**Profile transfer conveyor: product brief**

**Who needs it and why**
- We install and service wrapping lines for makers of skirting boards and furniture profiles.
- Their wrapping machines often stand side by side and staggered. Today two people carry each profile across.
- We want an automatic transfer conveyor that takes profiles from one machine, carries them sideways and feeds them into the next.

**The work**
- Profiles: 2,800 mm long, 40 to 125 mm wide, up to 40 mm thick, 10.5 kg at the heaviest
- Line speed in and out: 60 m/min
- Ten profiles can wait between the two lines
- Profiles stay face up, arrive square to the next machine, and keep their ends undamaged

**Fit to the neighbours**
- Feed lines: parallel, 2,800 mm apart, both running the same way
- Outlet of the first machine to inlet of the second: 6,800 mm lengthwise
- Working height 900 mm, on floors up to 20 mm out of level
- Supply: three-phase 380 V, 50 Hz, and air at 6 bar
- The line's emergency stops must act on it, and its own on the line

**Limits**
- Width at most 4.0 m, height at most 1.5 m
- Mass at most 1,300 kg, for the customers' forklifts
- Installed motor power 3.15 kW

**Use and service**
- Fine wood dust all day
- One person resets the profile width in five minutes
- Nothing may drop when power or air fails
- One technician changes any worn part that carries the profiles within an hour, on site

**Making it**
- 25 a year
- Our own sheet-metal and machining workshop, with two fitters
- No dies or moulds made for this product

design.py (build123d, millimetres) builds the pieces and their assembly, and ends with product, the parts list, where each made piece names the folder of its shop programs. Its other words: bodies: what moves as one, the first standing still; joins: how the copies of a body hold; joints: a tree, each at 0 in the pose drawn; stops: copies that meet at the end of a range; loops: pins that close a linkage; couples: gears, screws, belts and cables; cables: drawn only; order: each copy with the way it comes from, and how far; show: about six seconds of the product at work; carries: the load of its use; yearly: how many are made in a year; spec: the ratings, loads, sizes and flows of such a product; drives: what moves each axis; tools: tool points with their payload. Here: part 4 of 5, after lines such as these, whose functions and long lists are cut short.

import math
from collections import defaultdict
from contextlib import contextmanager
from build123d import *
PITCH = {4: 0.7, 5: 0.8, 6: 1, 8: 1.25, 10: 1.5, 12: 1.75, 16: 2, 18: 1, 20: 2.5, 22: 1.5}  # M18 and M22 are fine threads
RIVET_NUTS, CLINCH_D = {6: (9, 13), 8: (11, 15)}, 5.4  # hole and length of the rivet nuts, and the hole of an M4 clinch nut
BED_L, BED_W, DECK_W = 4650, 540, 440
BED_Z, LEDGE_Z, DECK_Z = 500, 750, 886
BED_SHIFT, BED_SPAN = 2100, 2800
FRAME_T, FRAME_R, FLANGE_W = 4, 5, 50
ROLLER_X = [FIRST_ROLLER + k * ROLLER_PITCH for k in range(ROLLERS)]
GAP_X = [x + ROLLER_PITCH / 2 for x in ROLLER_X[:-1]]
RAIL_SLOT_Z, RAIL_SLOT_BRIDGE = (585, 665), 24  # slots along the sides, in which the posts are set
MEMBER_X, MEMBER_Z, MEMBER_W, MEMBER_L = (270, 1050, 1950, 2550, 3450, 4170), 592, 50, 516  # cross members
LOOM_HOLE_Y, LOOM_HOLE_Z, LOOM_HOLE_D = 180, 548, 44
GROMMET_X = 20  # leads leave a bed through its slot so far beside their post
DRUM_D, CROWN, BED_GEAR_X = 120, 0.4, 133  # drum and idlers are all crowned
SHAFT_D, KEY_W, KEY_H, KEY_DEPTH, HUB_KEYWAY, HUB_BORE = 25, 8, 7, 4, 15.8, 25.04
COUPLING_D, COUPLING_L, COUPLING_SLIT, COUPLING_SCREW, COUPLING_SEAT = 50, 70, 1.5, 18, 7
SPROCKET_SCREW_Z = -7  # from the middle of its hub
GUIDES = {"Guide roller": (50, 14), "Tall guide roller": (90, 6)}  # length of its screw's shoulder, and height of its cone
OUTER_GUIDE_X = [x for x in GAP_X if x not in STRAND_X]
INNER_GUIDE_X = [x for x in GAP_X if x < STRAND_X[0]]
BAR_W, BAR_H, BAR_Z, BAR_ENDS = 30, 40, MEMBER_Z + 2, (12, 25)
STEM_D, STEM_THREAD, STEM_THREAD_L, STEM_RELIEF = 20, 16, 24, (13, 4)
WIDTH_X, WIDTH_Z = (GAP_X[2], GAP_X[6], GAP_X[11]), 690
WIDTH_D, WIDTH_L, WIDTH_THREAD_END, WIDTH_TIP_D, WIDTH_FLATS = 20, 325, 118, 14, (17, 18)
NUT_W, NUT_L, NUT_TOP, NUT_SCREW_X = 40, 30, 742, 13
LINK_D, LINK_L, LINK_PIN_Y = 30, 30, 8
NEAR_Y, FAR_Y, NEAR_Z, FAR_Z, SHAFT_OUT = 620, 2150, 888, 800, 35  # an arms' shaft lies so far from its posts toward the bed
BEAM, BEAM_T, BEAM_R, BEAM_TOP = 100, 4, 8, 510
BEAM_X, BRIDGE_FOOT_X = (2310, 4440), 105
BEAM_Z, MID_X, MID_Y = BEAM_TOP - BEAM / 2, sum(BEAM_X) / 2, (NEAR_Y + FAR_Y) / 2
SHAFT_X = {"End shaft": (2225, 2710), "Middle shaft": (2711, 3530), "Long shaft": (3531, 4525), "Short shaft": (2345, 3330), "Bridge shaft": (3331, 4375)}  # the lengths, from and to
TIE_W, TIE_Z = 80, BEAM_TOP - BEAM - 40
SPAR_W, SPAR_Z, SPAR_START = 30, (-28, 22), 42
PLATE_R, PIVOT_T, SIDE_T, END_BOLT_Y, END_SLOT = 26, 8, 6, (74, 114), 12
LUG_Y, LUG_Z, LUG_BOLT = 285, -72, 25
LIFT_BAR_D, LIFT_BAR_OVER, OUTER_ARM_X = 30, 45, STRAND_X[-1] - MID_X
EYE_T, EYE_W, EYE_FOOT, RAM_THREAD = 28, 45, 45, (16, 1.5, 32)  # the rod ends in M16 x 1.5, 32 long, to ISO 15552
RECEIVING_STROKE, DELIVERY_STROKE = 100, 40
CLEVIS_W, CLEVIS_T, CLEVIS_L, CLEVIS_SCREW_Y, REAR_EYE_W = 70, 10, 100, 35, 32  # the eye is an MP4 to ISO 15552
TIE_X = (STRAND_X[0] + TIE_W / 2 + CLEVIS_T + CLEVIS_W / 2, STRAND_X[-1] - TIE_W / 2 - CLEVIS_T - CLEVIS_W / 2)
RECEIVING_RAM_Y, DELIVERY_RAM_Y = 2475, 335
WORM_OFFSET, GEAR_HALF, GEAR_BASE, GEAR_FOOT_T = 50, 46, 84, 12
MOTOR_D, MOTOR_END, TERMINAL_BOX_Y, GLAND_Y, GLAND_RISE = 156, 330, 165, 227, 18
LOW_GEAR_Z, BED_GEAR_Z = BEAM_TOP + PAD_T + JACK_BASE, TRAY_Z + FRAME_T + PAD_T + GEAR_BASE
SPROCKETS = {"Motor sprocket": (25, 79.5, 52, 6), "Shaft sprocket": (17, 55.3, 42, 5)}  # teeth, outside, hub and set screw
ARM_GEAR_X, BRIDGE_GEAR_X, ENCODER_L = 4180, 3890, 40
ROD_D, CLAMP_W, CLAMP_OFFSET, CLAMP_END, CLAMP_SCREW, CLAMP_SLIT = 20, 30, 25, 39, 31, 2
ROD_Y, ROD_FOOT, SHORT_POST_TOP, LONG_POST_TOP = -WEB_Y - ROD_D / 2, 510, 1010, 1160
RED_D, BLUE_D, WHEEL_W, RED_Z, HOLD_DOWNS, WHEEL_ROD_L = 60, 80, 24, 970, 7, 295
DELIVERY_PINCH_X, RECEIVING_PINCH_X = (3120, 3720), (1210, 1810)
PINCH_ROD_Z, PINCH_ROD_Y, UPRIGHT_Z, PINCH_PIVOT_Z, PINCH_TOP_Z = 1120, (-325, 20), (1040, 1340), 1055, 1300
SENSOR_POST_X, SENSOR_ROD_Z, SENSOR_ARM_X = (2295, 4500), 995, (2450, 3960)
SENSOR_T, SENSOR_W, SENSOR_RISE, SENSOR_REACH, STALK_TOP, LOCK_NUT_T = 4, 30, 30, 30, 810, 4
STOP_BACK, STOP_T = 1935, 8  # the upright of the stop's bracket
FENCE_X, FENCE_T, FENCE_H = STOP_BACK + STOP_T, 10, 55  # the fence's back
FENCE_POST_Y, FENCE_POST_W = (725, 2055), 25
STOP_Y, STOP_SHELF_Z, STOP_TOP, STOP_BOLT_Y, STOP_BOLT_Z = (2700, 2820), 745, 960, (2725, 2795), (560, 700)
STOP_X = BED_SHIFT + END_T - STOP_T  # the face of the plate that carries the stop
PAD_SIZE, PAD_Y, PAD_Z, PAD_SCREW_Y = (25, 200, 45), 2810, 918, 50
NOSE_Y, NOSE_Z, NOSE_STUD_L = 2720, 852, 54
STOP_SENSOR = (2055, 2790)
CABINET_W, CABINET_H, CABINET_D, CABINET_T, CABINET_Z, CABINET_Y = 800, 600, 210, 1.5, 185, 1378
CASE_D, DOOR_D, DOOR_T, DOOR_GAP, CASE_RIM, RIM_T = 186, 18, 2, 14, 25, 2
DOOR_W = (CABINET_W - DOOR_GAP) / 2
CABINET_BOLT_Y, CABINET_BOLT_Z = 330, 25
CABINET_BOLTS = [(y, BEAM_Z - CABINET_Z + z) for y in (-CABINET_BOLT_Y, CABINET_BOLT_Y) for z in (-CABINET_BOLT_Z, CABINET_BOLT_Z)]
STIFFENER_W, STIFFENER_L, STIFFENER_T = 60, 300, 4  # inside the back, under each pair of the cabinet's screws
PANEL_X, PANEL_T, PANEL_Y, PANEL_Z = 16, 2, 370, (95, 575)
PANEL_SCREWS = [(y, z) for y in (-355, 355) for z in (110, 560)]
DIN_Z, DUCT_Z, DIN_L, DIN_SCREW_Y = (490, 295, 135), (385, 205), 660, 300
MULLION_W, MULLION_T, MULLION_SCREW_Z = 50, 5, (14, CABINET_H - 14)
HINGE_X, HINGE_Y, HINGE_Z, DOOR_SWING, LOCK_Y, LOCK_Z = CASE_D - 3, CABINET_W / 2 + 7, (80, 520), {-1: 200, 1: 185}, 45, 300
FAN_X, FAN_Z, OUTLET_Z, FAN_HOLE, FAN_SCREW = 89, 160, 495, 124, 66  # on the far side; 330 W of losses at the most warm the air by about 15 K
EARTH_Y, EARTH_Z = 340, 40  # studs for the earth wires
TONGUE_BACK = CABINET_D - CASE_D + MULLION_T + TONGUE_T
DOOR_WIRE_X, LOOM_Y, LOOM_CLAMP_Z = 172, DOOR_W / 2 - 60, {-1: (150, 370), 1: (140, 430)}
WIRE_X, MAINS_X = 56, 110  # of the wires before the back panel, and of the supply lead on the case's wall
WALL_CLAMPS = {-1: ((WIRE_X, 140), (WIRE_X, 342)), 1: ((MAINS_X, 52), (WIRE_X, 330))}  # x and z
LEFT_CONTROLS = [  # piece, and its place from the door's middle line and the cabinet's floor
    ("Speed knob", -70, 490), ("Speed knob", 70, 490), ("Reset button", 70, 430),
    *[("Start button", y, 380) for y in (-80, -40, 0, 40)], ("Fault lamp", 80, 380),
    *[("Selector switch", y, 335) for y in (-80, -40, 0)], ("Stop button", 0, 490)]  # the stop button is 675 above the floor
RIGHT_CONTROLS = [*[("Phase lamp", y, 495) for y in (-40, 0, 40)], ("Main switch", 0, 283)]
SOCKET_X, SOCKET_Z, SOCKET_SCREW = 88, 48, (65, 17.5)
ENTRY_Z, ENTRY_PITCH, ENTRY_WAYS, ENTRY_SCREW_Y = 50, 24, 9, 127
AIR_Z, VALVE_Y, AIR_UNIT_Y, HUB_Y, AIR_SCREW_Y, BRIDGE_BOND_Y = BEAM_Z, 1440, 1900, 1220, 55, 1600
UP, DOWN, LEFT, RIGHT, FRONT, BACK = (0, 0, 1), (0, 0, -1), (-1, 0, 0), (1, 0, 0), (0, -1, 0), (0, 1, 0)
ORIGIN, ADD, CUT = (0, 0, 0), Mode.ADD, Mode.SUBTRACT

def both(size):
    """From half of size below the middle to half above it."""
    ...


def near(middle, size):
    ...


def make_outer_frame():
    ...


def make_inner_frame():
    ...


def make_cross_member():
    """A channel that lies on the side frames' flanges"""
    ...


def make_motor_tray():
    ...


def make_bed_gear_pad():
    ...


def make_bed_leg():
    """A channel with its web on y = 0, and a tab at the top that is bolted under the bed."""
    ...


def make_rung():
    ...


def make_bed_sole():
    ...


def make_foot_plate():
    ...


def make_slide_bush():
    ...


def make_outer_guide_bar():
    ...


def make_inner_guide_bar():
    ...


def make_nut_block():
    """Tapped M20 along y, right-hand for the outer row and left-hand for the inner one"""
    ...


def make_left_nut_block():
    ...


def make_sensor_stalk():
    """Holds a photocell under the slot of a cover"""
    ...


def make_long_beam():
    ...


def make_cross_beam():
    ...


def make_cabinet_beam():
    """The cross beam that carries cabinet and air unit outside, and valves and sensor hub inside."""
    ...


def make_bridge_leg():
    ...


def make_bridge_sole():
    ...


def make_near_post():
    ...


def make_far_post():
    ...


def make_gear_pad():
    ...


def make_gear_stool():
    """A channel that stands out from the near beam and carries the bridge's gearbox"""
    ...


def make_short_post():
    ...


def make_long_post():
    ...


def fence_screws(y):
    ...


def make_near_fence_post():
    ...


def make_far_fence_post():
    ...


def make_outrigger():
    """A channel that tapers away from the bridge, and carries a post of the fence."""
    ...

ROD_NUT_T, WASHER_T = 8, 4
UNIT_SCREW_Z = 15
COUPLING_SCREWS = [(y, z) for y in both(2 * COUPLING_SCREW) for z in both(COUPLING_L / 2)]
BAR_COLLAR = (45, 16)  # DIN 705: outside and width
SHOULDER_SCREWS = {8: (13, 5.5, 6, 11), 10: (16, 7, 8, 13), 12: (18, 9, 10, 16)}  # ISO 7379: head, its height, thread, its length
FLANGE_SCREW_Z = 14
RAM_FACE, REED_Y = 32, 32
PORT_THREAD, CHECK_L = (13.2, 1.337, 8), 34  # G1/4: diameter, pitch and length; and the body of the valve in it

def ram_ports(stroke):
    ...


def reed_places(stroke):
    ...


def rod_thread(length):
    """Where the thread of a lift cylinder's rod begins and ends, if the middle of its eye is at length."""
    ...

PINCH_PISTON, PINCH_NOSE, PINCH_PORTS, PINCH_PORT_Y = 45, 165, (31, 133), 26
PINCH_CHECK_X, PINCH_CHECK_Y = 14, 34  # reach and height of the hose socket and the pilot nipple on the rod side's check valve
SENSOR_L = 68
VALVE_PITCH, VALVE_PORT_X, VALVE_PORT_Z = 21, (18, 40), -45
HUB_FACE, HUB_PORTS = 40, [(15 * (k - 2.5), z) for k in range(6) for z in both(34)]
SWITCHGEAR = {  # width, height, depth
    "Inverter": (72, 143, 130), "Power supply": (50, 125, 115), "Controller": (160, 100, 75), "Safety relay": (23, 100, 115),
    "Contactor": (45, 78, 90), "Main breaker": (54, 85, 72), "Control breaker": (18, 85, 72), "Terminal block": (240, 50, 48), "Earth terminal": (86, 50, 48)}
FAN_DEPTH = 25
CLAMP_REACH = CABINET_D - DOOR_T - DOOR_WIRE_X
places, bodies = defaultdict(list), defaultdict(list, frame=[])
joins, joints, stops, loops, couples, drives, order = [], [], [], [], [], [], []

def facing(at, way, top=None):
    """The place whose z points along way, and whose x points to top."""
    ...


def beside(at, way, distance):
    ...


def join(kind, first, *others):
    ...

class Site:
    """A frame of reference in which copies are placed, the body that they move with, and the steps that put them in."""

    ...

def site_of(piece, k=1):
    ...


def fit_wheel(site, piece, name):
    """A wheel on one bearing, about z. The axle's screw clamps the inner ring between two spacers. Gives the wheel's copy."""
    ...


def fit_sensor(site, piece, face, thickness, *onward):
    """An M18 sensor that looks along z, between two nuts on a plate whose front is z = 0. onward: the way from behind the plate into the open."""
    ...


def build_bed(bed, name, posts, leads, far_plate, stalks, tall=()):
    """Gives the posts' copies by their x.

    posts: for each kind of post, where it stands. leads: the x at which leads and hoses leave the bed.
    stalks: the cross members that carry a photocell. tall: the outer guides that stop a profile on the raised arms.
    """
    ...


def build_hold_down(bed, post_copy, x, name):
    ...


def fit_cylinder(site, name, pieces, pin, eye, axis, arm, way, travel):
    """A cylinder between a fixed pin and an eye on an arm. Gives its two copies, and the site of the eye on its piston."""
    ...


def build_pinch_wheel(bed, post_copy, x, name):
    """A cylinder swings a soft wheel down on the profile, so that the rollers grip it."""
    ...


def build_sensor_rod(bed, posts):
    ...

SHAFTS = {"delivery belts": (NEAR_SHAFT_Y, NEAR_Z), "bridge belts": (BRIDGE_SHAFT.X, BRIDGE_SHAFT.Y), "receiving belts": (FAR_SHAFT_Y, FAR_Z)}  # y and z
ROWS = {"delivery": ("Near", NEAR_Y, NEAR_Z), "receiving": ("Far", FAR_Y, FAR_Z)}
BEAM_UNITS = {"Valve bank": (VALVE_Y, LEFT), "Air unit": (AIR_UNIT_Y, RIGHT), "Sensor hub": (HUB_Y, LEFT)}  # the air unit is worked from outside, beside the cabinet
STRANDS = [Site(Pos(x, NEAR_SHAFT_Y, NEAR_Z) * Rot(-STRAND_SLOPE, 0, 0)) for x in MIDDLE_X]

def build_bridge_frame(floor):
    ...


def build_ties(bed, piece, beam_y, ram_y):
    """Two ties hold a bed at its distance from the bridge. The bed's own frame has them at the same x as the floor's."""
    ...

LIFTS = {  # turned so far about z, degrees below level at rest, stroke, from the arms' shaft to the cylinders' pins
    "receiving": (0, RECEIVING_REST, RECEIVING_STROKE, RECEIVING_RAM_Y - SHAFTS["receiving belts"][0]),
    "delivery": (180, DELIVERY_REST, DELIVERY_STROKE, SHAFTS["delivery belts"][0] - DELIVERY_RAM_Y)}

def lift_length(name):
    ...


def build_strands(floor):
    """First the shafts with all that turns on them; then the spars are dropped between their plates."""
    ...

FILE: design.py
def fit_lift_cylinders(name, pivot, arms):
    """A cylinder under each outer arm pushes the lift bar up. A check valve in each of its ports holds the arms where they are when the air is let off."""
    _, rest, stroke, reach = LIFTS[name]
    bar = Vector(0, LUG_Y, LUG_Z).rotate(Axis.X, -rest)
    for k, side in enumerate((-1, 1)):
        pin = (side * OUTER_ARM_X, reach, TIE_Z - SHAFTS[f"{name} belts"][1])
        pivot.row("Clevis spacer", [facing(pin, way) for way in (LEFT, RIGHT)], UP, 60)
        pieces = (f"{name.title()} cylinder", f"{name.title()} piston")
        cylinder, eye = fit_cylinder(pivot, f"{name} cylinder {k + 1}", pieces, pin, (pin[0], bar.Y, bar.Z), LEFT, arms, UP, 60)
        barrel = site_of(pieces[0], k + 1)
        barrel.row("Check valve", [facing((0, RAM_FACE, z), BACK, RIGHT) for z in ram_ports(stroke)], BACK, 15)
        pivot.screws("Shoulder screw 12x80", [beside(pin, RIGHT, side * (CLEVIS_W / 2 + CLEVIS_T))], (side, 0, 0))
        eye.put("Rod nut", Pos(0, 0, -EYE_FOOT - ROD_NUT_T), UP, 35)
        eye.put("Rod eye", Location(), UP, 25)
    drives.append({"joint": f"{name} lift", "by": cylinder, "rated": 570, "peak": 630, "speed": 60})


def fit_lift_bar(arms):
    """It joins the four arms and the cylinders' rod eyes."""
    arms.put("Lift bar", facing((0, LUG_Y, LUG_Z), RIGHT), RIGHT, 2 * OUTER_ARM_X + 150)
    for side in (-1, 1):
        end = arms.on(facing((side * (OUTER_ARM_X + SPAR_W / 2 + SIDE_T), LUG_Y, LUG_Z), (side, 0, 0)))
        end.put("Bar collar", Location(), UP, 40)
        end.set_screws(8, 8, [(-LIFT_BAR_D / 2, 0, BAR_COLLAR[1] / 2)], LEFT, 12)


def build_stop(floor):
    floor.put("Stop bracket", Location(), LEFT, 30)
    floor.screws("Cap screw M8x16", [(STOP_X - STOP_T, y, z) for y in STOP_BOLT_Y for z in STOP_BOLT_Z], LEFT)
    fit_sensor(floor.on(Pos(*STOP_SENSOR, STOP_SHELF_Z)), "Photocell", 25, STOP_T)
    floor.put("Fence", Pos(FENCE_X, 0, 0), UP, 150)
    floor.screws("Button screw M6x20", [(FENCE_X + FENCE_T, *spot) for y in FENCE_POST_Y for spot in fence_screws(y)], RIGHT)
    floor.put("Stop pad", Pos(STOP_BACK + STOP_T, PAD_Y, PAD_Z), UP, 100)
    floor.screws("Cap screw M8x20", [(STOP_BACK, y, PAD_Z) for y in near(PAD_Y, 2 * PAD_SCREW_Y)], LEFT)
    nose = floor.on(facing((FENCE_X + FENCE_T, NOSE_Y, NOSE_Z), RIGHT))
    nose.put("Nose stud", Location(), UP, 20)
    nose.screws("Cap screw M8x30", [(0, 0, -STOP_T - FENCE_T)], DOWN)
    with nose.on(Pos(0, 0, NOSE_STUD_L + SPAR_W / 2)).aside("wheel", RIGHT, 100) as axle:
        fit_wheel(axle, "Blue wheel", "nose wheel")
    nose.screws("Cap screw M8x45", [(0, 0, NOSE_STUD_L + SPAR_W)], UP)


CONTROLS = {  # diameter, height, the plate under it
    "Speed knob": (38, 24, "Legend plate"), "Reset button": (29, 11, "Legend plate"), "Start button": (29, 11, "Legend plate"), "Fault lamp": (29, 12, "Legend plate"),
    "Selector switch": (29, 22, "Legend plate"), "Stop button": (40, 34, "Warning ring"), "Phase lamp": (29, 12, "Legend plate"), "Main switch": (50, 32, "Warning ring")}
DEVICES = [  # on each rail, with the y of its middle
    [("Inverter", y) for y in (-240, -120, 0, 120, 240)],
    [("Controller", -220), ("Safety relay", -100), ("Power supply", -20), ("Control breaker", 40), ("Contactor", 120), ("Contactor", 180), ("Main breaker", 260)],
    [("Terminal block", -160), ("Earth terminal", 200)]]

def build_cabinet(cabinet):
    hinges = {side: [Pos(HINGE_X, side * HINGE_Y, z) for z in HINGE_Z] for side in (-1, 1)}
    with cabinet.aside("cabinet", RIGHT, 50) as case:
        shell = case.put("Cabinet case")
        join("weld", shell, *case.row("Cabinet stiffener", [Pos(CABINET_T, y, BEAM_Z - CABINET_Z) for y in both(2 * CABINET_BOLT_Y)], RIGHT, 200))
        rim = case.put("Cabinet rim", Pos(CASE_D, 0, 0), RIGHT, 20)
        join("weld", shell, rim)  # TIG, all round
        for word, side in (("Left", -1), ("Right", 1)):
            join("weld", shell, *case.row(f"{word} hinge pin", hinges[side], (0, side, 0), 20))
        join("weld", shell, case.put("Earth stud", facing((CABINET_T, EARTH_Y, EARTH_Z), RIGHT), RIGHT, 200))
        join("glue", rim, case.put("Door seal", Pos(CASE_D + RIM_T, 0, 0), RIGHT, 20))
        case.put("Cable entry", Pos(0, 0, ENTRY_Z), LEFT, 20)
        case.screws("Button screw M5x12", [(CABINET_T, y, ENTRY_Z) for y in both(2 * ENTRY_SCREW_Y)], RIGHT)
        case.put("Socket", facing((SOCKET_X, -CABINET_W / 2, SOCKET_Z), FRONT, RIGHT), FRONT, 30)
        case.screws("Button screw M4x8", [(SOCKET_X + x, CABINET_T - CABINET_W / 2, SOCKET_Z + z) for x in both(2 * SOCKET_SCREW[0]) for z in both(2 * SOCKET_SCREW[1])], BACK, (0, 60, 0))
    for piece, z in (("Filter fan", FAN_Z), ("Outlet filter", OUTLET_Z)):
        vent = cabinet.on(facing((FAN_X, CABINET_W / 2, z), BACK))
        vent.put(piece, Location(), UP, 30)
        vent.screws("Button screw M4x10", [(x, y, -CABINET_T) for x in both(2 * FAN_SCREW) for y in both(2 * FAN_SCREW)], DOWN, (0, 0, -60), (0, 250, 0))
    cabinet.screws("Button screw M8x20", [(CABINET_T + STIFFENER_T, y, z) for y, z in CABINET_BOLTS], RIGHT)
    cabinet.row("Panel spacer", [facing((0, y, z), RIGHT) for y, z in PANEL_SCREWS], RIGHT, 200)
    with cabinet.on(Pos(PANEL_X + PANEL_T, 0, 0)).aside("back panel", RIGHT, 200) as panel:
        spots = [(y, z) for y in both(2 * DIN_SCREW_Y) for z in (*DIN_Z, *DUCT_Z)]
        join("press", panel.put("Back panel", Pos(-PANEL_T, 0, 0)), *panel.row("Clinch nut", [facing((-PANEL_T, y, z), LEFT) for y, z in spots], LEFT, 10))
        rails = panel.row("Mounting rail", [Pos(0, 0, z) for z in DIN_Z], RIGHT, 20)
        panel.row("Wire duct", [Pos(0, 0, z) for z in DUCT_Z], RIGHT, 20)
        panel.screws("Button screw M4x8", [(1 + (z in DUCT_Z), y, z) for y, z in spots], RIGHT)
        for rail, z, devices in zip(rails, DIN_Z, DEVICES):
            for kind, y in devices:
                join("snap", rail, panel.put(kind, Pos(0, y, z), RIGHT, 20))
    cabinet.bolts("Cap screw M6x25", [(PANEL_X + PANEL_T, y, z) for y, z in PANEL_SCREWS], RIGHT, PANEL_X + PANEL_T)
    for side, spots in WALL_CLAMPS.items():
        ats = [facing((x, side * (CABINET_W / 2 - CABINET_T), z), (0, -side, 0)) for x, z in spots]
        join("glue", shell, *cabinet.row("Cable clamp", ats, [(0, -side * 15, 0), (50, 0, 0), (0, -side * 30, 0), (150, 0, 0)]))
    turn = {"at": cabinet.point((0, 0, CABINET_H / 2)), "axis": list(RIGHT), "angle": 40}
    mullion = cabinet.put("Mullion", Pos(CASE_D - MULLION_T, 0, 0), RIGHT, 30, turn=turn)
    cabinet.screws("Button screw M5x8", [(CASE_D + RIM_T, 0, z) for z in MULLION_SCREW_Z], RIGHT)
    join("glue", mullion, cabinet.put("Mullion seal", Pos(CASE_D, 0, 0), RIGHT, 20))
    for word, side, controls in (("Left", -1, LEFT_CONTROLS), ("Right", 1, RIGHT_CONTROLS)):
        name = word.lower()
        leaf = cabinet.joint(f"{name} door", tuple(hinges[side][0].position), (0, 0, side), range=[0, DOOR_SWING[side]], after={f"{name} lock": 90}, holds_by="hand")
        with leaf.aside("door", [(0, 0, 22), (0, side * 20, 0), (100, 0, 0)]) as group:
            face = group.on(Pos(CABINET_D, side * (CABINET_W - DOOR_W) / 2, 0))
            pan = face.put(f"{word} door")
            join("weld", pan, *group.row(f"{word} hinge cap", hinges[side], (0, side, 0), 20))
            join("weld", pan, group.put("Earth stud", facing((CABINET_D - DOOR_T, side * EARTH_Y, EARTH_Z), LEFT), LEFT, 30))
            join("glue", pan, *face.row("Cable clamp", [facing((-DOOR_T, side * LOOM_Y, z), LEFT) for z in LOOM_CLAMP_Z[side]], LEFT, 30))
            for kind, y, z in controls:
                site = face.on(facing((0, y, z), RIGHT))
                site.put(CONTROLS[kind][2], Location(), UP, 10)
                site.put(kind, Pos(0, 0, 1.5), UP, 55)
                site.put("Lock nut M22", Pos(0, 0, -DOOR_T - LOCK_NUT_T), DOWN, 50)
            site = group.on(facing((CABINET_D, side * LOCK_Y, LOCK_Z), RIGHT, (0, -side, 0)))
            cam = site.joint(f"{name} lock", (0, 0, 0), UP, range=[0, 90])
            site.step([site.copy("Door lock"), cam.copy("Lock spindle")], UP, 40)
            site.put("Lock nut M22", Pos(0, 0, -DOOR_T - LOCK_NUT_T), DOWN, 40)
            joints[-1]["holds_by"] = [cam.put("Lock tongue", Pos(0, 0, -TONGUE_BACK), DOWN, 10), mullion]
            cam.screws("Button screw M5x8", [(0, 0, -TONGUE_BACK)], DOWN)


def build_air(floor):
    for piece, (y, out) in BEAM_UNITS.items():
        site = floor.on(facing(beside((BEAM_X[1], y, AIR_Z), out, BEAM / 2), UP, out))
        site.put(piece, Location(), RIGHT, 30)
        site.screws("Cap screw M6x20", [(6, a, 0) for a in both(2 * AIR_SCREW_Y)], RIGHT)


FLOOR = Site()
DELIVERY, RECEIVING = FLOOR, FLOOR.on(Pos(BED_SHIFT + BED_L, BED_SPAN, 0) * Rot(0, 0, 180))
CABINET = FLOOR.on(Pos(BEAM_X[1] + BEAM / 2, CABINET_Y, CABINET_Z))
RED_POST_X = [x + CLAMP_OFFSET for x in ROLLER_X[:HOLD_DOWNS]]
SENSOR_LEAD_X = (SENSOR_POST_X[0] - GROMMET_X, SENSOR_POST_X[1] + GROMMET_X)
DELIVERY_HOSE_X, RECEIVING_HOSE_X = [[x + GROMMET_X for x in posts] for posts in (DELIVERY_PINCH_X, RECEIVING_PINCH_X)]

build_bridge_frame(FLOOR)
near_posts = build_bed(DELIVERY, "delivery", {"Short post": RED_POST_X, "Long post": (*DELIVERY_PINCH_X, *SENSOR_POST_X)}, (*DELIVERY_HOSE_X, *SENSOR_LEAD_X), "End plate",
                       MEMBER_X[:1], [x for x in OUTER_GUIDE_X if x > FENCE_X])
far_posts = build_bed(RECEIVING, "receiving", {"Long post": RECEIVING_PINCH_X}, RECEIVING_HOSE_X, "Stop plate", (MEMBER_X[0], MEMBER_X[-1]))
build_ties(DELIVERY, "Near tie", NEAR_Y, DELIVERY_RAM_Y)
build_ties(RECEIVING, "Far tie", BED_SPAN - FAR_Y, BED_SPAN - RECEIVING_RAM_Y)
build_air(FLOOR)
build_strands(FLOOR)
for n, post_x in enumerate(RED_POST_X):
    build_hold_down(DELIVERY, near_posts[post_x], post_x, f"hold-down {n + 1}")
build_sensor_rod(DELIVERY, near_posts)
for n, post_x in enumerate(DELIVERY_PINCH_X):
    build_pinch_wheel(DELIVERY, near_posts[post_x], post_x, f"delivery pinch {n + 1}")
for n, post_x in enumerate(RECEIVING_PINCH_X):
    build_pinch_wheel(RECEIVING, far_posts[post_x], post_x, f"receiving pinch {n + 1}")
build_stop(FLOOR)
build_cabinet(CABINET)

# ---------------------------------------------------------------- cables and hoses
#
# 380 V, 3 phases and earth, 16 A: socket, main switch, main breaker, two contactors in series, five inverters.
#   The earth terminals bond the rail, the case, both doors and each motor's fourth core, and by a wire of its own
#   to a bare welded stud, the bridge frame and each bed.
#   Inverters 1 to 5 (2.2 A each) feed, by a screened 4 x 0.75 mm2 cable each: the delivery rollers (0.75 kW, 1.9 A), the delivery,
#   bridge and receiving belts (0.55 kW, 1.5 A each) and the receiving rollers (0.75 kW, 1.9 A). They brake by their ramps.
# 24 V, 5 A, from the power supply through the control breaker: controller, safety relay, door controls, fan, valves and sensors.
#   The stop button opens both channels of the safety relay, which drops both contactors and the air unit's dump valve.
#   The controller sets the inverters over Modbus, reads the door by its loom, and exchanges the line's signals through the socket.
#   The line's other stop buttons lie in the same two channels, through the socket.
#   The button's second pair of contacts opens the line's own stop circuit, through the terminals and the socket.
# Air, 6 bar: air unit, valve bank. Each of the four valves serves two cylinders: delivery pinch and lift, receiving lift and pinch.
#   The lifts' valves vent both lines when they are off. The check valves in the cylinders' ports then shut, so that a stop, a power cut
#   or a burst hose leaves the arms standing on both air cushions. After a stop the air unit fills the lines slowly.
#   The pinch valves feed the rod sides when they are off, and a check valve there keeps each wheel up when the air is let off.

cables = []
MOTOR_CABLE, MAINS, CONTROL, SENSOR_LEAD, WIRE = (8, "black rubber"), (7, "black rubber"), (6, "grey rubber"), (4, "grey rubber"), (3, "blue rubber")
POWER_WIRE, EARTH, LIFT_HOSE, PINCH_HOSE = (4, "black rubber"), (3, "green rubber"), (8, "#b8c4d8 plastic"), (4, "#b8c4d8 plastic")
TRUNK_X, TRUNK_Z, TRUNK_PITCH, BEND = TIE_X[1] - TIE_W / 2 - 6, BEAM_TOP - BEAM - 6, 9, 3.5
LOOM = {"motor": (0, -14), "entry": (-14, -6), "first": (14, -6), "second": (-14, 2), **{k: (6 * k - 9, 12) for k in range(4)}}  # places in the cross members' holes
POST_FRONT = ROD_Y - ROD_D / 2 - 3
FRONT_X, SIDE_Y, WALL_Y = 142, 345, CABINET_W / 2 - CABINET_T - CLAMP_REACH  # in the cabinet


def lay(kind, *runs):
    """A cable through the corners of runs, each a list of (body, point)."""
    corners = [corner for run in runs for corner in run]
    legs = [b[1] - a[1] for a, b in zip(corners, corners[1:])]
    through = [(*corners[0], legs[0])]
    for k, ((body, point), before, after) in enumerate(zip(corners[1:], legs, legs[1:])):
        room = min(before.length * (0.49 if k else 0.9), after.length * (0.49 if k < len(legs) - 2 else 0.9))
        back = min(room, BEND * kind[0] * math.tan(math.radians(before.get_angle(after)) / 2))
        if back > 0.5:
            through += [(body, point - before.normalized() * back, before), (body, point + after.normalized() * back, after)]
    through.append((*corners[-1], legs[-1]))
    cables.append({"d": kind[0], "finish": kind[1], "through": [[body, [round(v, 1) for v in point], [round(v, 3) for v in way.normalized()]] for body, point, way in through]})


def via(site, *points):
    return [(site.body, Vector(site.point(point))) for point in points]


def trunk(lane, start, y):
    """From the last corner of start down to its lane beside the right-hand tie, and along that to y."""
    x, last = TRUNK_X - lane * TRUNK_PITCH, start[-1][1]
    return start + via(FLOOR, (x, last.Y, last.Z), (x, last.Y, TRUNK_Z), (x, y, TRUNK_Z))[last.Z == TRUNK_Z:]


def loom(bed, place, lane, start, x):
    """On from the trunk, up into a bed and through its cross members to its own x. Gives the corners, and the y and z at their end."""
    y, z = LOOM_HOLE_Y + LOOM[place][0], LOOM_HOLE_Z + LOOM[place][1]
    run = trunk(lane, start, bed.point((0, y, 0))[1])
    return run + via(FLOOR, (run[-1][1].X, run[-1][1].Y, z)) + via(bed, (x, y, z)), y, z


def down_post(x, top):
    """From inside a bed through a slot in its side, and up beside a post."""
    return (x, 110, RAIL_SLOT_Z[0]), (x, POST_FRONT, RAIL_SLOT_Z[0]), (x, POST_FRONT, top)


def through_entry(way):
    y = (way - (ENTRY_WAYS - 1) / 2) * ENTRY_PITCH
    return via(CABINET, (FRONT_X, y, ENTRY_Z + 70), (FRONT_X, y, ENTRY_Z), (-50, y, ENTRY_Z))


def lay_motor_cables():
    for k, (bed, piece, copy, worm, way) in enumerate((
            (DELIVERY, "Bed gearmotor", 1, 0, 0), (None, "Arm gearmotor", 1, -1, 1), (None, "Bridge gearmotor", 1, 1, 2), (None, "Arm gearmotor", 2, -1, 6), (RECEIVING, "Bed gearmotor", 2, 0, 7))):
        unit, y, z = site_of(piece, copy), DEVICES[0][k][1], worm * WORM_OFFSET + MOTOR_D / 2 + GLAND_RISE
        foot = DIN_Z[0] - SWITCHGEAR["Inverter"][1] / 2
        run = via(CABINET, (FRONT_X - 16, y, foot), (FRONT_X - 16, y, foot - 12), (FRONT_X, y, foot - 52), (FRONT_X, y, DIN_Z[1] - 40)) + through_entry(way)
        end = via(unit, (0, MOTOR_END + 36, z), (0, GLAND_Y, z))
        x, y, _ = run[-1][1]
        if bed:
            run = loom(bed, "motor", 0, run + via(FLOOR, (x, y, TRUNK_Z)), GAP_X[0] + 5)[0]
            end[:1] = via(bed, *[(x, LOOM_HOLE_Y, BED_GEAR_Z + z) for x in (GAP_X[0] + 5, BED_GEAR_X)])
        else:
            (_, over, top), low, riser = end[0][1], TRUNK_Z - TRUNK_PITCH * (k % 3), TRUNK_X + TRUNK_PITCH
            run += via(FLOOR, (x, y, low), (x, over, low), (riser, over, low), (riser, over, top))
        lay(MOTOR_CABLE, run, end)


def lay_sensor_leads():
    ports = iter([via(site_of("Sensor hub"), (HUB_FACE, *port)) for port in HUB_PORTS])

    def plug(piece, k):
        return via(site_of(piece, k), (0, 0, -SENSOR_L - 25), (0, 0, -SENSOR_L))

    for k, (bed, place, lane, x, aside) in enumerate(((DELIVERY, "entry", 1, GAP_X[0], 20), (RECEIVING, "entry", 1, GAP_X[0], 20), (RECEIVING, "second", 3, GAP_X[-2], -20))):
        run, _, z = loom(bed, place, lane, next(ports), x + aside)
        lay(SENSOR_LEAD, run, via(bed, (x + aside, 0, z), (x, 0, z + 130)), plug("Photocell", k + 1))
    for k, (lead_x, x, side) in enumerate(zip(SENSOR_LEAD_X, SENSOR_ARM_X, (-1, 1))):
        top, end = SENSOR_ROD_Z - ROD_D / 2 - 14, plug("Photocell", k + 5)
        arm = (x - side * 24, SENSOR_ROD_Z + CLAMP_OFFSET)
        lay(SENSOR_LEAD, loom(DELIVERY, ("first", "second")[k], 2 + k, next(ports), lead_x)[0],
            via(DELIVERY, *down_post(lead_x, top), (x + side * 30, POST_FRONT, top), (x + side * 30, -200, top), (x + side * 13, -150, arm[1]), (x + side * 13, -50, arm[1]), (x, -50, end[0][1].Z)), end)
    run, y, z = loom(RECEIVING, "first", 2, next(ports), BED_L - 60)
    lay(SENSOR_LEAD, run, via(FLOOR, (BED_SHIFT + 60, STOP_SENSOR[1], z), (BED_SHIFT + 60, STOP_SENSOR[1], BED_Z - 6), (*STOP_SENSOR, BED_Z - 6)), plug("Photocell", 7))
    end, beside_beam = plug("Photocell", 4), NEAR_Y - BEAM / 2 - 3
    lay(SENSOR_LEAD, trunk(4, next(ports), beside_beam), via(FLOOR, (end[0][1].X, beside_beam, TRUNK_Z), (end[0][1].X, beside_beam, end[0][1].Z - 45)), end)
    end = via(site_of("Bridge gearmotor"), *[(0, MOTOR_END + ENCODER_L + y, WORM_OFFSET) for y in (70, 0)])
    run = trunk(4.5, next(ports), end[0][1].Y)
    lay(SENSOR_LEAD, run, via(FLOOR, (run[-1][1].X, end[0][1].Y, end[0][1].Z)), end)
    for name, (_, _, stroke, _) in LIFTS.items():
        cylinder = site_of(f"{name.title()} cylinder", 2 if name == "receiving" else 1)
        for k, z in enumerate(reed_places(stroke)):
            inward = -cylinder.way(RIGHT)[0]
            end = via(cylinder, (70 * inward, -REED_Y, z), (4 * inward, -REED_Y, z))
            run = trunk(5 + k / 2, next(ports), end[0][1].Y)
            lay(SENSOR_LEAD, run, via(FLOOR, (run[-1][1].X, end[0][1].Y, end[0][1].Z)), end)


def lay_hoses():
    def valve(k, port, twin):
        x, y = VALVE_PORT_X[port], (1.5 - k) * VALVE_PITCH + twin
        return via(site_of("Valve bank"), (x, y, VALVE_PORT_Z), (x, y, TRUNK_Z - AIR_Z - 26 - 9 * port))

    def run_out(lane, start, y):
        x, (_, along, z) = TRUNK_X - lane * TRUNK_PITCH, start[-1][1]
        return start + via(FLOOR, (x, along, z), (x, y, z))

    for k, (name, (_, beam_y, _)) in enumerate(ROWS.items(), 1):
        for copy in (1, 2):
            cylinder = site_of(f"{name.title()} cylinder", copy)
            heights, mouth, nipple = ram_ports(LIFTS[name][2]), RAM_FACE + CHECK_L, RAM_FACE + CHECK_L / 2
            for port, z in enumerate(heights):
                aside, other = 30 + 6 * port, heights[1 - port]
                lay(PINCH_HOSE, via(cylinder, (14, nipple, z), (aside, nipple, z), (aside, mouth + 8, other), (4, mouth + 8, other)))  # the pilot, from a tee in the other line
                end = via(cylinder, (0, mouth + 45 + 10 * port, z), (0, mouth, z))
                x, y, top = end[0][1]
                run = run_out(2 * copy + port, valve(k, port, 8 * copy - 12), beam_y)
                low = run[-1][1].Z
                beside_tie = (TIE_X[0] + TIE_W / 2 + 6 if x < MID_X else TRUNK_X - 2 * TRUNK_PITCH) + math.copysign(9 * port, MID_X - x)
                run = run + via(FLOOR, (beside_tie, beam_y, low)) if x < MID_X else run_out(2 + port, run[:2], beam_y)
                lay(LIFT_HOSE, run, via(FLOOR, (beside_tie, y, low), (beside_tie, y, max(top, TRUNK_Z + 38))), end)
    for k, bed, posts in ((0, DELIVERY, DELIVERY_PINCH_X), (3, RECEIVING, RECEIVING_PINCH_X)):
        for n, x in enumerate(posts):
            cylinder = site_of("Pinch cylinder", n + 1 + 2 * (k > 0))
            for port, z in enumerate(PINCH_PORTS):
                start, beside_post, under = valve(k, port, 8 * n - 4), x + GROMMET_X + 5 * port - 2.5, PINCH_ROD_Z - ROD_D / 2 - 3
                rod_x = x - CLAMP_OFFSET + 5 * port - 2.5
                ends = [(-PINCH_CHECK_X, PINCH_CHECK_Y, z)] if port else [(0, PINCH_PORT_Y + 22, z), (0, PINCH_PORT_Y, z)]
                lay(PINCH_HOSE, loom(bed, 2 * n + port, 6 + n + port / 2, start, beside_post)[0],
                    via(bed, *down_post(beside_post, under - 60), (beside_post, ROD_Y + 40, under - 12), (rod_x, ROD_Y + 90, under), (rod_x, -100, under), (rod_x - 28, 10 * port - 70, under),
                        (x - 2 * CLAMP_OFFSET - 24 - 15 * port, -32 - 10 * port, PINCH_TOP_Z - z)),
                    via(cylinder, *ends))
            pilot = ((PINCH_CHECK_X, 1), (30, 1), (30, 0), (2, 0))  # from a tee in the other line
            lay(PINCH_HOSE, via(cylinder, *[(reach, PINCH_CHECK_Y, PINCH_PORTS[port]) for reach, port in pilot]))
    under = TRUNK_Z - AIR_Z - 4
    lay(LIFT_HOSE, via(site_of("Air unit"), (31, -45, -12), (31, -90, -12), (31, -90, under), (-BEAM - 31, -90, under), (-BEAM - 31, -200, -12)), via(site_of("Valve bank"), (31, -45, -12)))


def terminal(kind, side, y=0, k=0):
    """Where a wire enters a device from above (1) or below (-1), and the duct that it comes from."""
    rail, middle = [(rail, at) for rail, row in zip(DIN_Z, DEVICES) for name, at in row if name == kind][k]
    y, x = middle + y, min(WIRE_X, SWITCHGEAR[kind][2] - 4)
    return (x, y, rail + side * SWITCHGEAR[kind][1] / 2), (x, y, min(DUCT_Z, key=lambda z: abs(z - rail - side)))


def wire(kind, start, end):
    """Between two terminals on the back panel. From one duct to the other it runs along the nearer wall."""
    (_, y, z), (_, other_y, other_z) = start[1], end[1]
    side = math.copysign(SIDE_Y, y + other_y)
    lay(kind, via(CABINET, *start, *[(WIRE_X, side, level) for level in (z, other_z) if z != other_z], *end[::-1]))


def door_site(side):
    return CABINET.on(Pos(0, side * (CABINET_W - DOOR_W) / 2, 0), "left door" if side < 0 else "right door")


def off_door(side, control, x, rise=-190):
    """From a control along the door to a slack loop at its hinge, which ends on the case's wall at depth x."""
    _, y, z = control
    edge = side * LOOM_Y
    return (via(door_site(side), (DOOR_WIRE_X, y + side * 10, z), (DOOR_WIRE_X, edge, z), (DOOR_WIRE_X, edge, z + rise)),
            via(CABINET, (x, side * WALL_Y, z + rise)))


def link_controls(side, chain):
    for (_, *a), (_, *b) in zip(chain, chain[1:]):
        way = (Vector(0, *b) - Vector(0, *a)).normalized() * 10
        lay(WIRE, via(door_site(side), tuple(Vector(DOOR_WIRE_X, *a) + way), tuple(Vector(DOOR_WIRE_X, *b) - way)))


def lay_cabinet_wiring():
    def from_duct(side, end):
        return via(CABINET, (WIRE_X, side * WALL_Y, end[1][2]), *end[::-1])

    def from_socket(x):
        return via(CABINET, (x, 18 - CABINET_W / 2, SOCKET_Z), (x, 60 - CABINET_W / 2, SOCKET_Z))

    *lamps, switch = RIGHT_CONTROLS
    *panel, stop = LEFT_CONTROLS
    lay(MAINS, *off_door(1, (0, switch[1], switch[2] - 4), MAINS_X), via(CABINET, (MAINS_X, WALL_Y, 18), (MAINS_X, 100 - CABINET_W / 2, 18)), from_socket(MAINS_X)[::-1])
    (x, y, z), _ = terminal("Main breaker", -1)
    lay(MAINS, *off_door(1, (0, switch[1], switch[2] + 4), WIRE_X, 190), via(CABINET, (x, WALL_Y, z - 26), (x, y, z - 26), (x, y, z)))
    link_controls(1, [switch, lamps[1], lamps[0]])
    link_controls(1, lamps[1:])
    wire(POWER_WIRE, terminal("Main breaker", 1), terminal("Contactor", 1, k=1))
    wire(POWER_WIRE, terminal("Contactor", -1, k=1), terminal("Contactor", -1))
    for k in range(len(DEVICES[0])):
        wire(POWER_WIRE, terminal("Contactor", 1, -20), terminal("Inverter", -1, 20, k))
        wire(WIRE, terminal("Inverter", -1, -20, k), terminal("Inverter", -1, 0, k - 1) if k else terminal("Controller", 1, 20))
    wire(POWER_WIRE, terminal("Main breaker", 1, -20), terminal("Power supply", 1))
    wire(WIRE, terminal("Power supply", -1), terminal("Control breaker", -1))
    wire(WIRE, terminal("Power supply", -1, -20), terminal("Terminal block", 1, 80))
    wire(WIRE, terminal("Control breaker", 1), terminal("Safety relay", 1))
    wire(WIRE, terminal("Control breaker", 1), terminal("Controller", 1, 60))
    for k in (0, 1):
        wire(WIRE, terminal("Safety relay", -1), terminal("Contactor", -1, -20, k))
    wire(WIRE, terminal("Safety relay", -1), terminal("Terminal block", 1, 20))
    wire(POWER_WIRE, terminal("Controller", -1, 40), terminal("Terminal block", 1, -80))
    behind = DOOR_WIRE_X - 14  # the stop button's lead runs down behind the other controls
    lay(CONTROL, via(door_site(-1), (DOOR_WIRE_X, stop[1], stop[2] - 10), (behind, stop[1], stop[2] - 50), (behind, stop[1], 290)),
        *off_door(-1, (0, stop[1] - 50, 270), WIRE_X), from_duct(-1, terminal("Terminal block", 1, -40)))
    wire(WIRE, terminal("Safety relay", -1, -6), terminal("Terminal block", 1, -20))
    lay(CONTROL, *off_door(-1, panel[0], WIRE_X), from_duct(-1, terminal("Controller", 1, -40)))
    fan_x = FAN_X - FAN_HOLE / 2 + 2
    lay(SENSOR_LEAD, via(CABINET, (fan_x, CABINET_W / 2 - FAN_DEPTH, FAN_Z), (fan_x, SIDE_Y, FAN_Z), (fan_x, SIDE_Y, DUCT_Z[1]), *terminal("Terminal block", 1, 100)[::-1]))
    link_controls(-1, [*panel[1:3], *panel[7:2:-1], *panel[8:]])
    link_controls(-1, [panel[0], panel[3]])
    for piece, y, end, kind in (("Earth terminal", 0, from_socket(48), EARTH), ("Terminal block", -60, from_socket(76), CONTROL)):
        (x, y, z), _ = terminal(piece, -1, y)
        lay(kind, end, via(CABINET, (x, y - 60, SOCKET_Z + 26), (x, y, SOCKET_Z + 26), (x, y, z)))
    (x, y, z), _ = terminal("Earth terminal", -1, 20)
    lay(EARTH, via(CABINET, (x, y, z), (x, y, EARTH_Z), (11, EARTH_Y - 40, EARTH_Z), (11, EARTH_Y - 3, EARTH_Z)))
    for side in (-1, 1):
        (x, y, z), _ = terminal("Earth terminal", -1, 10 * side)
        lug, loop = CABINET_D - DOOR_T - 10, EARTH_Z + 24
        lay(EARTH, via(CABINET, (x, y, z), (x, y, 28), (FRONT_X + 18, y, 28), (FRONT_X + 18, side * (EARTH_Y - 60), 28), (FRONT_X + 18, side * (EARTH_Y + 10), loop)),
            via(CABINET.on(body=door_site(side).body), (lug, side * EARTH_Y, loop + 70), (lug, side * EARTH_Y, EARTH_Z + 3)))
    for way, piece, port in ((3, "Sensor hub", (16, 0, -30)), (4, "Valve bank", (52, 0, -18)), (5, "Air unit", (31, -24, -22))):
        (x, y, z), _ = terminal("Terminal block", -1, 20 * way)
        inside = through_entry(way)
        low = ENTRY_Z + CABINET_Z - AIR_Z
        end = via(site_of(piece), *{3: [(*port[:2], low)], 4: [(90, 0, low), (90, 0, port[2])], 5: [(-BEAM / 2, port[1], low), (*port[:2], low)]}[way], port)
        lay(CONTROL, via(CABINET, (x, y, z), (x, y, z - 24), (FRONT_X - 30, y, z - 24), (FRONT_X - 30, inside[0][1].Y - CABINET_Y, ENTRY_Z)), inside[2:], end)


def lay_bonds():
    """An earth wire of 4 mm2 from the cabinet to the bridge frame, and one to each bed."""
    for k, lug in enumerate(site_of("Earth stud", copy) for copy in (1, 2, 3)):
        (x, y, z), _ = terminal("Earth terminal", -1, -25 + 4 * k)
        way = (ENTRY_WAYS - 1) / 2 * ENTRY_PITCH + 3.5 * (k - 1)
        run = via(CABINET, (x, y, z), (x, y, ENTRY_Z), (x, way, ENTRY_Z), (-BEAM - 9 - 4 * k, way, ENTRY_Z))
        (x, y, _), (end_x, end_y, end_z) = run[-1][1], lug.point((0, 0, 9))
        if k:
            run = trunk(0.5, run + via(FLOOR, (x, y, TRUNK_Z - 5 * k)), end_y)
            run += via(FLOOR, (run[-1][1].X, end_y, end_z), (end_x + 3, end_y, end_z))
        else:
            run += via(FLOOR, (x, end_y, run[-1][1].Z), (end_x, end_y, end_z - 3))
        lay(EARTH, run)


lay_motor_cables()
lay_bonds()
lay_sensor_leads()
lay_hoses()
lay_cabinet_wiring()

# ---------------------------------------------------------------- what each piece is

STEEL, SHEET, BRIGHT, SHAFTING = "mild steel S235", "steel DC01", "free-cutting steel 11SMnPb30", "steel C45"
STAINLESS, ALUMINIUM, ACETAL = "stainless steel 304", "aluminium 6061-T6", "acetal (POM)"
DARK, SLATE, PALE, DECK, TAUPE, NAVY = "#505159 paint", "#8c8da2 paint", "#c4c5e2 paint", "#b4b5d2 paint", "#8f877d paint", "#1414c0 paint"
MADE = {  # material and finish: pieces
    (STEEL, DARK): ("Outer frame", "Inner frame", "Cross member", "Motor tray", "Bed gear pad"),
    (STEEL, SLATE): ("Bed leg", "Rung", "Bed sole"),
    (STEEL, PALE): ("End plate", "Stop plate", "Foot plate", "Hanger", "Clevis", "Take-up plate", "Fence", "Stop bracket"),
    (STEEL, DECK): ("Long beam", "Cross beam", "Cabinet beam", "Bridge leg", "Bridge sole", "Near post", "Far post", "Gear pad", "Gear stool", "Outrigger", "Near fence post", "Far fence post"),
    (STEEL, TAUPE): ("Cabinet stiffener",),
    (SHEET, DECK): ("End cover", "Slot cover", "Narrow cover"),
    (SHEET, NAVY): ("Bridge guard back", *[f"{length} guard {part}" for length in ("Short", "Long") for part in ("back", "band", "face")]),
    (SHEET, TAUPE): ("Cabinet case", "Cabinet rim", "Mullion", "Left door", "Right door"),
    ("galvanised steel DX51D", "zinc steel"): ("Back panel",),
    (STEEL, "zinc steel"): ("Roller tube", "Sensor stalk", "Sensor bracket", "Tip plate", "Lift lug", "Pinch arm"),
    (BRIGHT, "zinc steel"): ("Roller axle", "Ring spacer", "Collar", "Tension spacer", "Width screw", "Left width screw", "Screw link", "Axle spacer", "Guard stud", "Nose stud",
                             "Idler stud", "Idler spacer", "Clevis spacer", "Wheel rod", "Pinch rod", "Upright", "Stub rod"),
    (SHAFTING, "steel"): tuple(SHAFT_X),
    (SHAFTING, "zinc steel"): ("Short post", "Long post", "Guide stem", "Short guide stem", "Slide rod"),
    (STAINLESS, "stainless steel"): ("Lift bar", "Sensor rod"),
    (ALUMINIUM, "aluminium"): ("Roller cap", "Drive head", "Drum", "Outer guide bar", "Inner guide bar", "Near cheek", "Far cheek", "Pulley", "Loose pulley", "Pivot plate", "Tail plate",
                               "Idler", "Crowned idler", "Cross clamp", "Panel spacer", "Near tie", "Far tie", "Arm spar", "Strand spar"),
    ("phosphor bronze", "bronze"): ("Nut block", "Left nut block", "Slide bush", "Steady", "Pinch bush", "Rod eye"),
    (ACETAL, "black plastic"): tuple(GUIDES),
    ("HDPE", "#1e7a22 plastic"): ("Arm strip", "Strand strip"),
    ("HDPE", "black plastic"): ("Black strand strip",),
    ("TPU", "#b81616 plastic"): ("Red wheel",),
    ("TPU", "#1212cc plastic"): ("Blue wheel",),
    ("foam", "black rubber"): ("Door seal", "Mullion seal")}
STANDARD = {"Cap screw": "ISO4762", "Button screw": "ISO7380", "Countersunk screw": "ISO10642", "Bolt": "ISO4017", "Set screw": "ISO4026", "Nut": "ISO4032", "Nyloc nut": "ISO7040",
            "Stud": "ROD"}


def thread(male, size, start, end, pitch=None):
    return {"male": male, "d": size, "pitch": pitch or PITCH[size], "from": list(start), "to": list(end)}


def bought(name, material, finish, grams, *threads):
    return {"bought": name, "material": material, "finish": finish, "grams": grams, **({"threads": list(threads)} if threads else {})}


def port_thread(male, mouth, way):
    size, pitch, length = PORT_THREAD
    return thread(male, size, mouth, beside(mouth, way, length), pitch)


def side_thread(size, z, inner, outer):
    return thread(False, size, (-outer, 0, z), (-inner, 0, z))


MOTOR_BLUE, GREY, BLACK = "#1487c8 paint", "light grey plastic", "black plastic"
BED_GEAR = "helical gear motor 380 V 0.75 kW, ratio 10, foot-mounted"
ARM_GEAR = "worm gear motor 380 V 0.55 kW, size 50, ratio 20, worm below"
BRIDGE_GEAR = "worm gear motor 380 V 0.55 kW, size 50, ratio 20, worm above, with encoder 24 V"
RAM_FITTINGS = "cushioned, with rear eye and two reed switches"
LIFT_RAMS = {"Receiving": f"air cylinder ISO 15552 50 x {RECEIVING_STROKE}, {RAM_FITTINGS}", "Delivery": f"air cylinder ISO 15552 50 x {DELIVERY_STROKE}, long rod, {RAM_FITTINGS}"}
PRESSER = "rubber-sprung tensioner size 11, 80 N, with ball-bearing roller 30"
PINCH_RAM, FLANGE, LOCK = "air cylinder ISO 6432 25 x 50 with rod eye, flow controls, and pilot check valve with manual release in its rod-side port", "flange bearing UCFC204", "quarter-turn cabinet lock"
UNIT, COUPLING = "flange bearing UCFL205", f"split clamp coupling {SHAFT_D}, {COUPLING_D} x {COUPLING_L}"
RING_GRAMS = {"6202": (13, 32), "6005": (26, 54), "6805": (7, 15)}  # inner ring, and outer ring with balls and seals
M18, M22 = thread(True, 18, (0, 0, 0), (0, 0, -50)), thread(True, 22, (0, 0, 0), (0, 0, -14))
BOUGHT = {
    "Bed gearmotor": bought(BED_GEAR, "aluminium", MOTOR_BLUE, 14000), "Bed gearmotor output": bought(BED_GEAR, "steel", "steel", 500),
    "Arm gearmotor": bought(ARM_GEAR, "aluminium", MOTOR_BLUE, 12000), "Arm gearmotor output": bought(ARM_GEAR, "steel", "steel", 500),
    "Bridge gearmotor": bought(BRIDGE_GEAR, "aluminium", MOTOR_BLUE, 12000), "Bridge gearmotor output": bought(BRIDGE_GEAR, "steel", "steel", 500),
    **{f"{word} cylinder": bought(name, "aluminium", "aluminium", 1400, *[port_thread(False, (0, RAM_FACE, z), FRONT) for z in ram_ports(LIFTS[word.lower()][2])]) for word, name in LIFT_RAMS.items()},
    "Check valve": bought("pilot check valve G1/4 with flow control and manual release", "brass", "nickel", 60, port_thread(True, ORIGIN, DOWN)),
    **{f"{word} piston": bought(name, "steel", "steel", 700, thread(True, RAM_THREAD[0], *[(0, 0, z) for z in rod_thread(lift_length(word.lower()))], RAM_THREAD[1])) for word, name in LIFT_RAMS.items()},
    "Pinch cylinder": bought(PINCH_RAM, "stainless steel", "blackened steel", 260), "Pinch piston": bought(PINCH_RAM, "steel", "steel", 150),
    "Presser arm": bought(PRESSER, "steel", "zinc steel", 200, thread(False, 6, (0, 0, 0), (0, 0, 16))), "Presser wheel": bought(PRESSER, "PA6", BLACK, 70),
    "Flange unit": bought(FLANGE, "cast iron", PALE, 560), "Flange insert": bought(FLANGE, "steel", "steel", 160, side_thread(6, FLANGE_SCREW_Z, 10, 15.5)),
    "Shaft unit": bought(UNIT, "cast iron", PALE, 440), "Shaft insert": bought(UNIT, "steel", "steel", 200, side_thread(6, UNIT_SCREW_Z, SHAFT_D / 2, 17)),
    **{f"{word} ring {number}": bought(f"sealed ball bearing {number}-2RS", "steel", "steel", grams) for number, rings in RING_GRAMS.items() for word, grams in zip(("Inner", "Outer"), rings)},
    "Coupling cap": bought(f"{COUPLING}, plain half", "steel", "blackened steel", 360),
    "Coupling base": bought(f"{COUPLING}, tapped half", "steel", "blackened steel", 380, *[thread(False, 6, (-COUPLING_SLIT / 2, y, z), (-15, y, z)) for y, z in COUPLING_SCREWS]),
    "Width pulley": bought("timing pulley T5, 30 teeth, bore 20", "aluminium", "aluminium", 65, side_thread(5, 11.5, 10, 17)),
    **{piece: bought(f"sprocket 06B-1, {teeth} teeth, bore 25 with keyway", "steel", "blackened steel", grams, side_thread(screw, SPROCKET_SCREW_Z, -HUB_KEYWAY, -hub / 2))
       for (piece, (teeth, _, hub, screw)), grams in zip(SPROCKETS.items(), (450, 220))},
    "Short chain": bought("roller chain 06B-1, 62 links with connecting link", "steel", "blackened steel", 245),
    "Long chain": bought("roller chain 06B-1, 82 links with connecting link", "steel", "blackened steel", 320),
    "Arm belt": bought("toothed belt 25 T10, green grip back, with pin joint", "rubber", "#2c9a30 rubber", 200),
    "Strand belt": bought("toothed belt 25 T10, green grip back, with pin joint, long", "rubber", "#2c9a30 rubber", 400),
    "Black strand belt": bought("toothed belt 25 T10, black grip back, with pin joint, long", "rubber", "black rubber", 400),
    "Short width belt": bought("toothed belt 10 T5 2560, endless", "rubber", "black rubber", 60),
    "Long width belt": bought("toothed belt 10 T5 3160, endless", "rubber", "black rubber", 75),
    "Flat belt": bought("flat belt 25 x 1.5, coated polyester, spliced endless in place", "rubber", "#1d5a3a rubber", 400),
    **{f"Flange bolt M8x{length}": bought(f"serrated flange bolt DIN 6921 M8 x {length}", "steel", "zinc steel", 8 + length // 3, thread(True, 8, ORIGIN, (0, 0, -length))) for length in (12, 16, 25)},
    "Flange nut M8": bought("serrated flange nut DIN 6923 M8", "steel", "zinc steel", 7, thread(False, 8, ORIGIN, (0, 0, 8))),
    **{f"Rivet nut M{size}": bought(f"blind rivet nut M{size}, flush head, knurled", "steel", "zinc steel", size - 3, thread(False, size, (0, 0, -FRAME_T), (0, 0, -length))) for size, (_, length) in RIVET_NUTS.items()},
    "Rod nut": {"bought": f"ISO4035 M{RAM_THREAD[0]}x{RAM_THREAD[1]}"}, "Clinch nut": {"bought": "CLINCH M4"},
    "Bearing washer": bought("hardened washer DIN 6340 M10", "steel", "zinc steel", 16),
    "Bar collar": bought("shaft collar DIN 705 A 30", "steel", "zinc steel", 105, side_thread(8, BAR_COLLAR[1] / 2, LIFT_BAR_D / 2, BAR_COLLAR[0] / 2)),
    "Loom grommet": bought("open grommet 44 for sheet of 4", "rubber", "black rubber", 5), "Slot grommet": bought("oval grommet 9 x 15 for sheet of 4", "rubber", "black rubber", 1),
    "Key 8x7x28": bought("parallel key DIN 6885 A 8 x 7 x 28", "steel", "steel", 12),
    **{f"Shoulder screw {size}x{length}": bought(f"shoulder screw ISO 7379 {size} x {length}", "steel", "blackened steel", grams,
                                                 thread(True, SHOULDER_SCREWS[size][2], (0, 0, -length), (0, 0, -length - SHOULDER_SCREWS[size][3])))
       for size, length, grams in ((8, 16, 14), (10, 50, 46), (10, 90, 71), (12, 80, 97))},
    "Dowel pin": {"bought": f"ISO2338 5x{LINK_D}"},
    "Photocell": bought("diffuse photocell M18 with background suppression, 24 V PNP", "brass", "nickel", 45, M18),
    **{f"Lock nut M{size}": bought(f"thin lock nut M{size} x {PITCH[size]}", "brass", "nickel", 8, thread(False, size, (0, 0, 0), (0, 0, LOCK_NUT_T))) for size in (18, 22)},
    "Sight plug": bought("sheet plug 70", "LDPE", "#9a9bb4 plastic", 12), "Beam cap": bought("ribbed tube plug 100 x 100", "LDPE", "#b4b5d2 plastic", 40),
    "Post cap": bought("ribbed tube plug 80 x 80", "LDPE", BLACK, 26),
    "Stop pad": bought("cellular polyurethane buffer strip 200 x 45 x 25 on a tapped steel back", "TPU", "#b0aa14 plastic", 420, *[thread(False, 8, (0, y, 0), (14, y, 0)) for y in both(2 * PAD_SCREW_Y)]),
    "Valve bank": bought("valve terminal 24 V: two 5/3 solenoid valves with vented centre, two 5/2", "aluminium", "aluminium", 900),
    "Air unit": bought("filter regulator 6 bar with lockable shut-off, soft-start and dump valve 24 V, and pressure switch", "aluminium", "aluminium", 850),
    "Sensor hub": bought("sensor distribution box, 12 x M12, 24 V", "PA6", BLACK, 350),

    "Mounting rail": bought("top-hat rail EN 60715 35 x 7.5", "steel", "zinc steel", 230), "Wire duct": bought("slotted wire duct 30 x 60", "PVC", GREY, 200),
    "Inverter": bought("frequency inverter 380 V 0.75 kW 2.2 A", "ABS", BLACK, 1000), "Power supply": bought("power supply 380 V to 24 V 5 A", "aluminium", "aluminium", 600),
    "Controller": bought("PLC 24 V, 24 inputs, 16 outputs, Modbus", "ABS", GREY, 500), "Safety relay": bought("two-channel safety relay 24 V", "ABS", "yellow plastic", 200),
    "Contactor": bought("contactor 3-pole 18 A, coil 24 V", "PA6", GREY, 450), "Main breaker": bought("circuit breaker 3-pole 400 V 16 A, curve C", "PA6", "white plastic", 350),
    "Control breaker": bought("circuit breaker 24 V 4 A", "PA6", "white plastic", 120), "Terminal block": bought("row of 46 terminals 2.5 mm2", "PA6", GREY, 380),
    "Earth terminal": bought("row of 14 earth terminals 4 mm2", "PA6", "green plastic", 200),
    **{piece: bought(name, "PA6", f"{colour} plastic", 40, M22) for piece, name, colour in (
        ("Speed knob", "speed potentiometer 10 k with knob, 22 mm", "#8c1418"), ("Reset button", "push button 22 mm, blue", "#2a2a8c"), ("Start button", "push button 22 mm, green", "#14502c"),
        ("Fault lamp", "pilot lamp 24 V, 22 mm", "yellow"), ("Selector switch", "selector switch 22 mm", "black"), ("Stop button", "emergency stop button 22 mm, with two pairs of break contacts", "#a01010"),
        ("Phase lamp", "pilot lamp 380 V, 22 mm", "yellow"), ("Main switch", "main switch 3-pole 25 A, 22 mm", "#a01010"))},
    "Legend plate": bought("legend plate for 22 mm controls", "ABS", BLACK, 2), "Warning ring": bought("yellow backing ring for 22 mm controls", "ABS", "yellow plastic", 6),
    "Door lock": bought(LOCK, "zinc", TAUPE, 40, M22), "Lock spindle": bought(LOCK, "zinc", TAUPE, 20, thread(False, 5, (0, 0, 0.2 - TONGUE_BACK), (0, 0, 10 - TONGUE_BACK))),
    "Earth stud": bought("weld stud M6 x 12 with toothed washer and nut", "steel", "zinc steel", 6),
    "Cable clamp": bought("stand-off cable clamp, self-adhesive", "PA6", BLACK, 5),
    **{piece: bought(name, "ABS", GREY, grams, *[thread(False, 4, (x, y, 0), (x, y, 8)) for x in both(2 * FAN_SCREW) for y in both(2 * FAN_SCREW)])
       for piece, name, grams in (("Filter fan", "filter fan 124 x 124, 24 V 5 W, 55 m3/h", 350), ("Outlet filter", "outlet filter 124 x 124", 110))},
    "Lock tongue": bought("tongue for quarter-turn locks", "steel", "zinc steel", 15),
    **{f"{word} hinge {part}": bought(f"weld-on lift-off hinge 60, {word.lower()}, {part} half", "steel", TAUPE, 35) for word in ("Left", "Right") for part in ("pin", "cap")},
    "Socket": bought("heavy-duty panel connector 24 B, 500 V 16 A", "aluminium", "light grey paint", 300,
                     *[thread(False, 4, (x, y, 0), (x, y, 4)) for x in both(2 * SOCKET_SCREW[0]) for y in both(2 * SOCKET_SCREW[1])]),
    "Cable entry": bought("cable entry plate with 9 grommets and strain relief", "PA6", BLACK, 110, *[thread(False, 5, (0, y, 0), (-12, y, 0)) for y in both(2 * ENTRY_SCREW_Y)])}

NUT_THREADS = [thread(False, WIDTH_D, (0, -NUT_L / 2, 0), (0, NUT_L / 2, 0)), thread(False, STEM_THREAD, (0, 0, NUT_TOP - WIDTH_Z), (0, 0, NUT_TOP - WIDTH_Z - STEM_THREAD_L - 2))]
PLANNED_THREADS = {
    **dict.fromkeys(("Guide stem", "Short guide stem"), [thread(True, STEM_THREAD, (0, 0, -STEM_THREAD_L), (0, 0, -STEM_RELIEF[1]))]),
    **dict.fromkeys(("Width screw", "Left width screw"), [thread(True, WIDTH_D, (0, 0, LINK_L / 2), (0, 0, WIDTH_THREAD_END))]),
    **dict.fromkeys(("Nut block", "Left nut block"), NUT_THREADS),
    "Rod eye": [thread(False, RAM_THREAD[0], (0, 0, -EYE_FOOT), (0, 0, -LIFT_BAR_D / 2), RAM_THREAD[1])],
    **{f"{word} guide bar": [thread(False, STEM_THREAD, (x, 0, BAR_H), (x, 0, 0)) for x in xs if x not in WIDTH_X] for word, xs in (("Outer", OUTER_GUIDE_X), ("Inner", INNER_GUIDE_X))}}

pieces = {name: {"folder": name.lower().replace(" ", "_").replace("-", "_"), "material": material, "finish": finish} for (material, finish), names in MADE.items() for name in names}
pieces["Black strand strip"]["folder"] = pieces["Strand strip"]["folder"]
for piece_name, planned in PLANNED_THREADS.items():
    pieces[piece_name]["threads"] = planned
pieces.update(BOUGHT)
for piece_name in places.keys() - pieces.keys():
    kind, _, standard_size = piece_name.rpartition(" ")
    pieces[piece_name] = {"bought": f"{STANDARD[kind]} {standard_size}"}


def copies(piece, shape):
    return [at * shape for at in places[piece]]


if __name__ == "__main__":
    assembly = Compound(children=[
        *copies("Long beam", make_long_beam()),  # Long beam
        *copies("Cross beam", make_cross_beam()),  # Cross beam
        *copies("Cabinet beam", make_cabinet_beam()),  # Cabinet beam
        *copies("Bridge leg", make_bridge_leg()),  # Bridge leg
        *copies("Near post", make_near_post()),  # Near post
        *copies("Bridge sole", make_bridge_sole()),  # Bridge sole
        *copies("Far post", make_far_post()),  # Far post
        *copies("Gear pad", make_gear_pad()),  # Gear pad
        *copies("Gear stool", make_gear_stool()),  # Gear stool
        *copies("Outrigger", make_outrigger()),  # Outrigger
        *copies("Near fence post", make_near_fence_post()),  # Near fence post
        *copies("Far fence post", make_far_fence_post()),  # Far fence post
        *copies("Foot plate", make_foot_plate()),  # Foot plate
        *copies("Rung", make_rung()),  # Rung
        *copies("Bed leg", make_bed_leg()),  # Bed leg
        *copies("Bed sole", make_bed_sole()),  # Bed sole
        *copies("Outer frame", make_outer_frame()),  # Outer frame
        *copies("Cross member", make_cross_member()),  # Cross member
        *copies("Inner frame", make_inner_frame()),  # Inner frame
        *copies("Motor tray", make_motor_tray()),  # Motor tray
        *copies("Bed gear pad", make_bed_gear_pad()),  # Bed gear pad
        *copies("Short post", make_short_post()),  # Short post
        *copies("Long post", make_long_post()),  # Long post
        *copies("Sensor stalk", make_sensor_stalk()),  # Sensor stalk
        *copies("Outer guide bar", make_outer_guide_bar()),  # Outer guide bar
        *copies("Slide bush", make_slide_bush()),  # Slide bush
        *copies("Nut block", make_nut_block()),  # Nut block
        *copies("Inner guide bar", make_inner_guide_bar()),  # Inner guide bar
        *copies("Left nut block", make_left_nut_block()),  # Left nut block
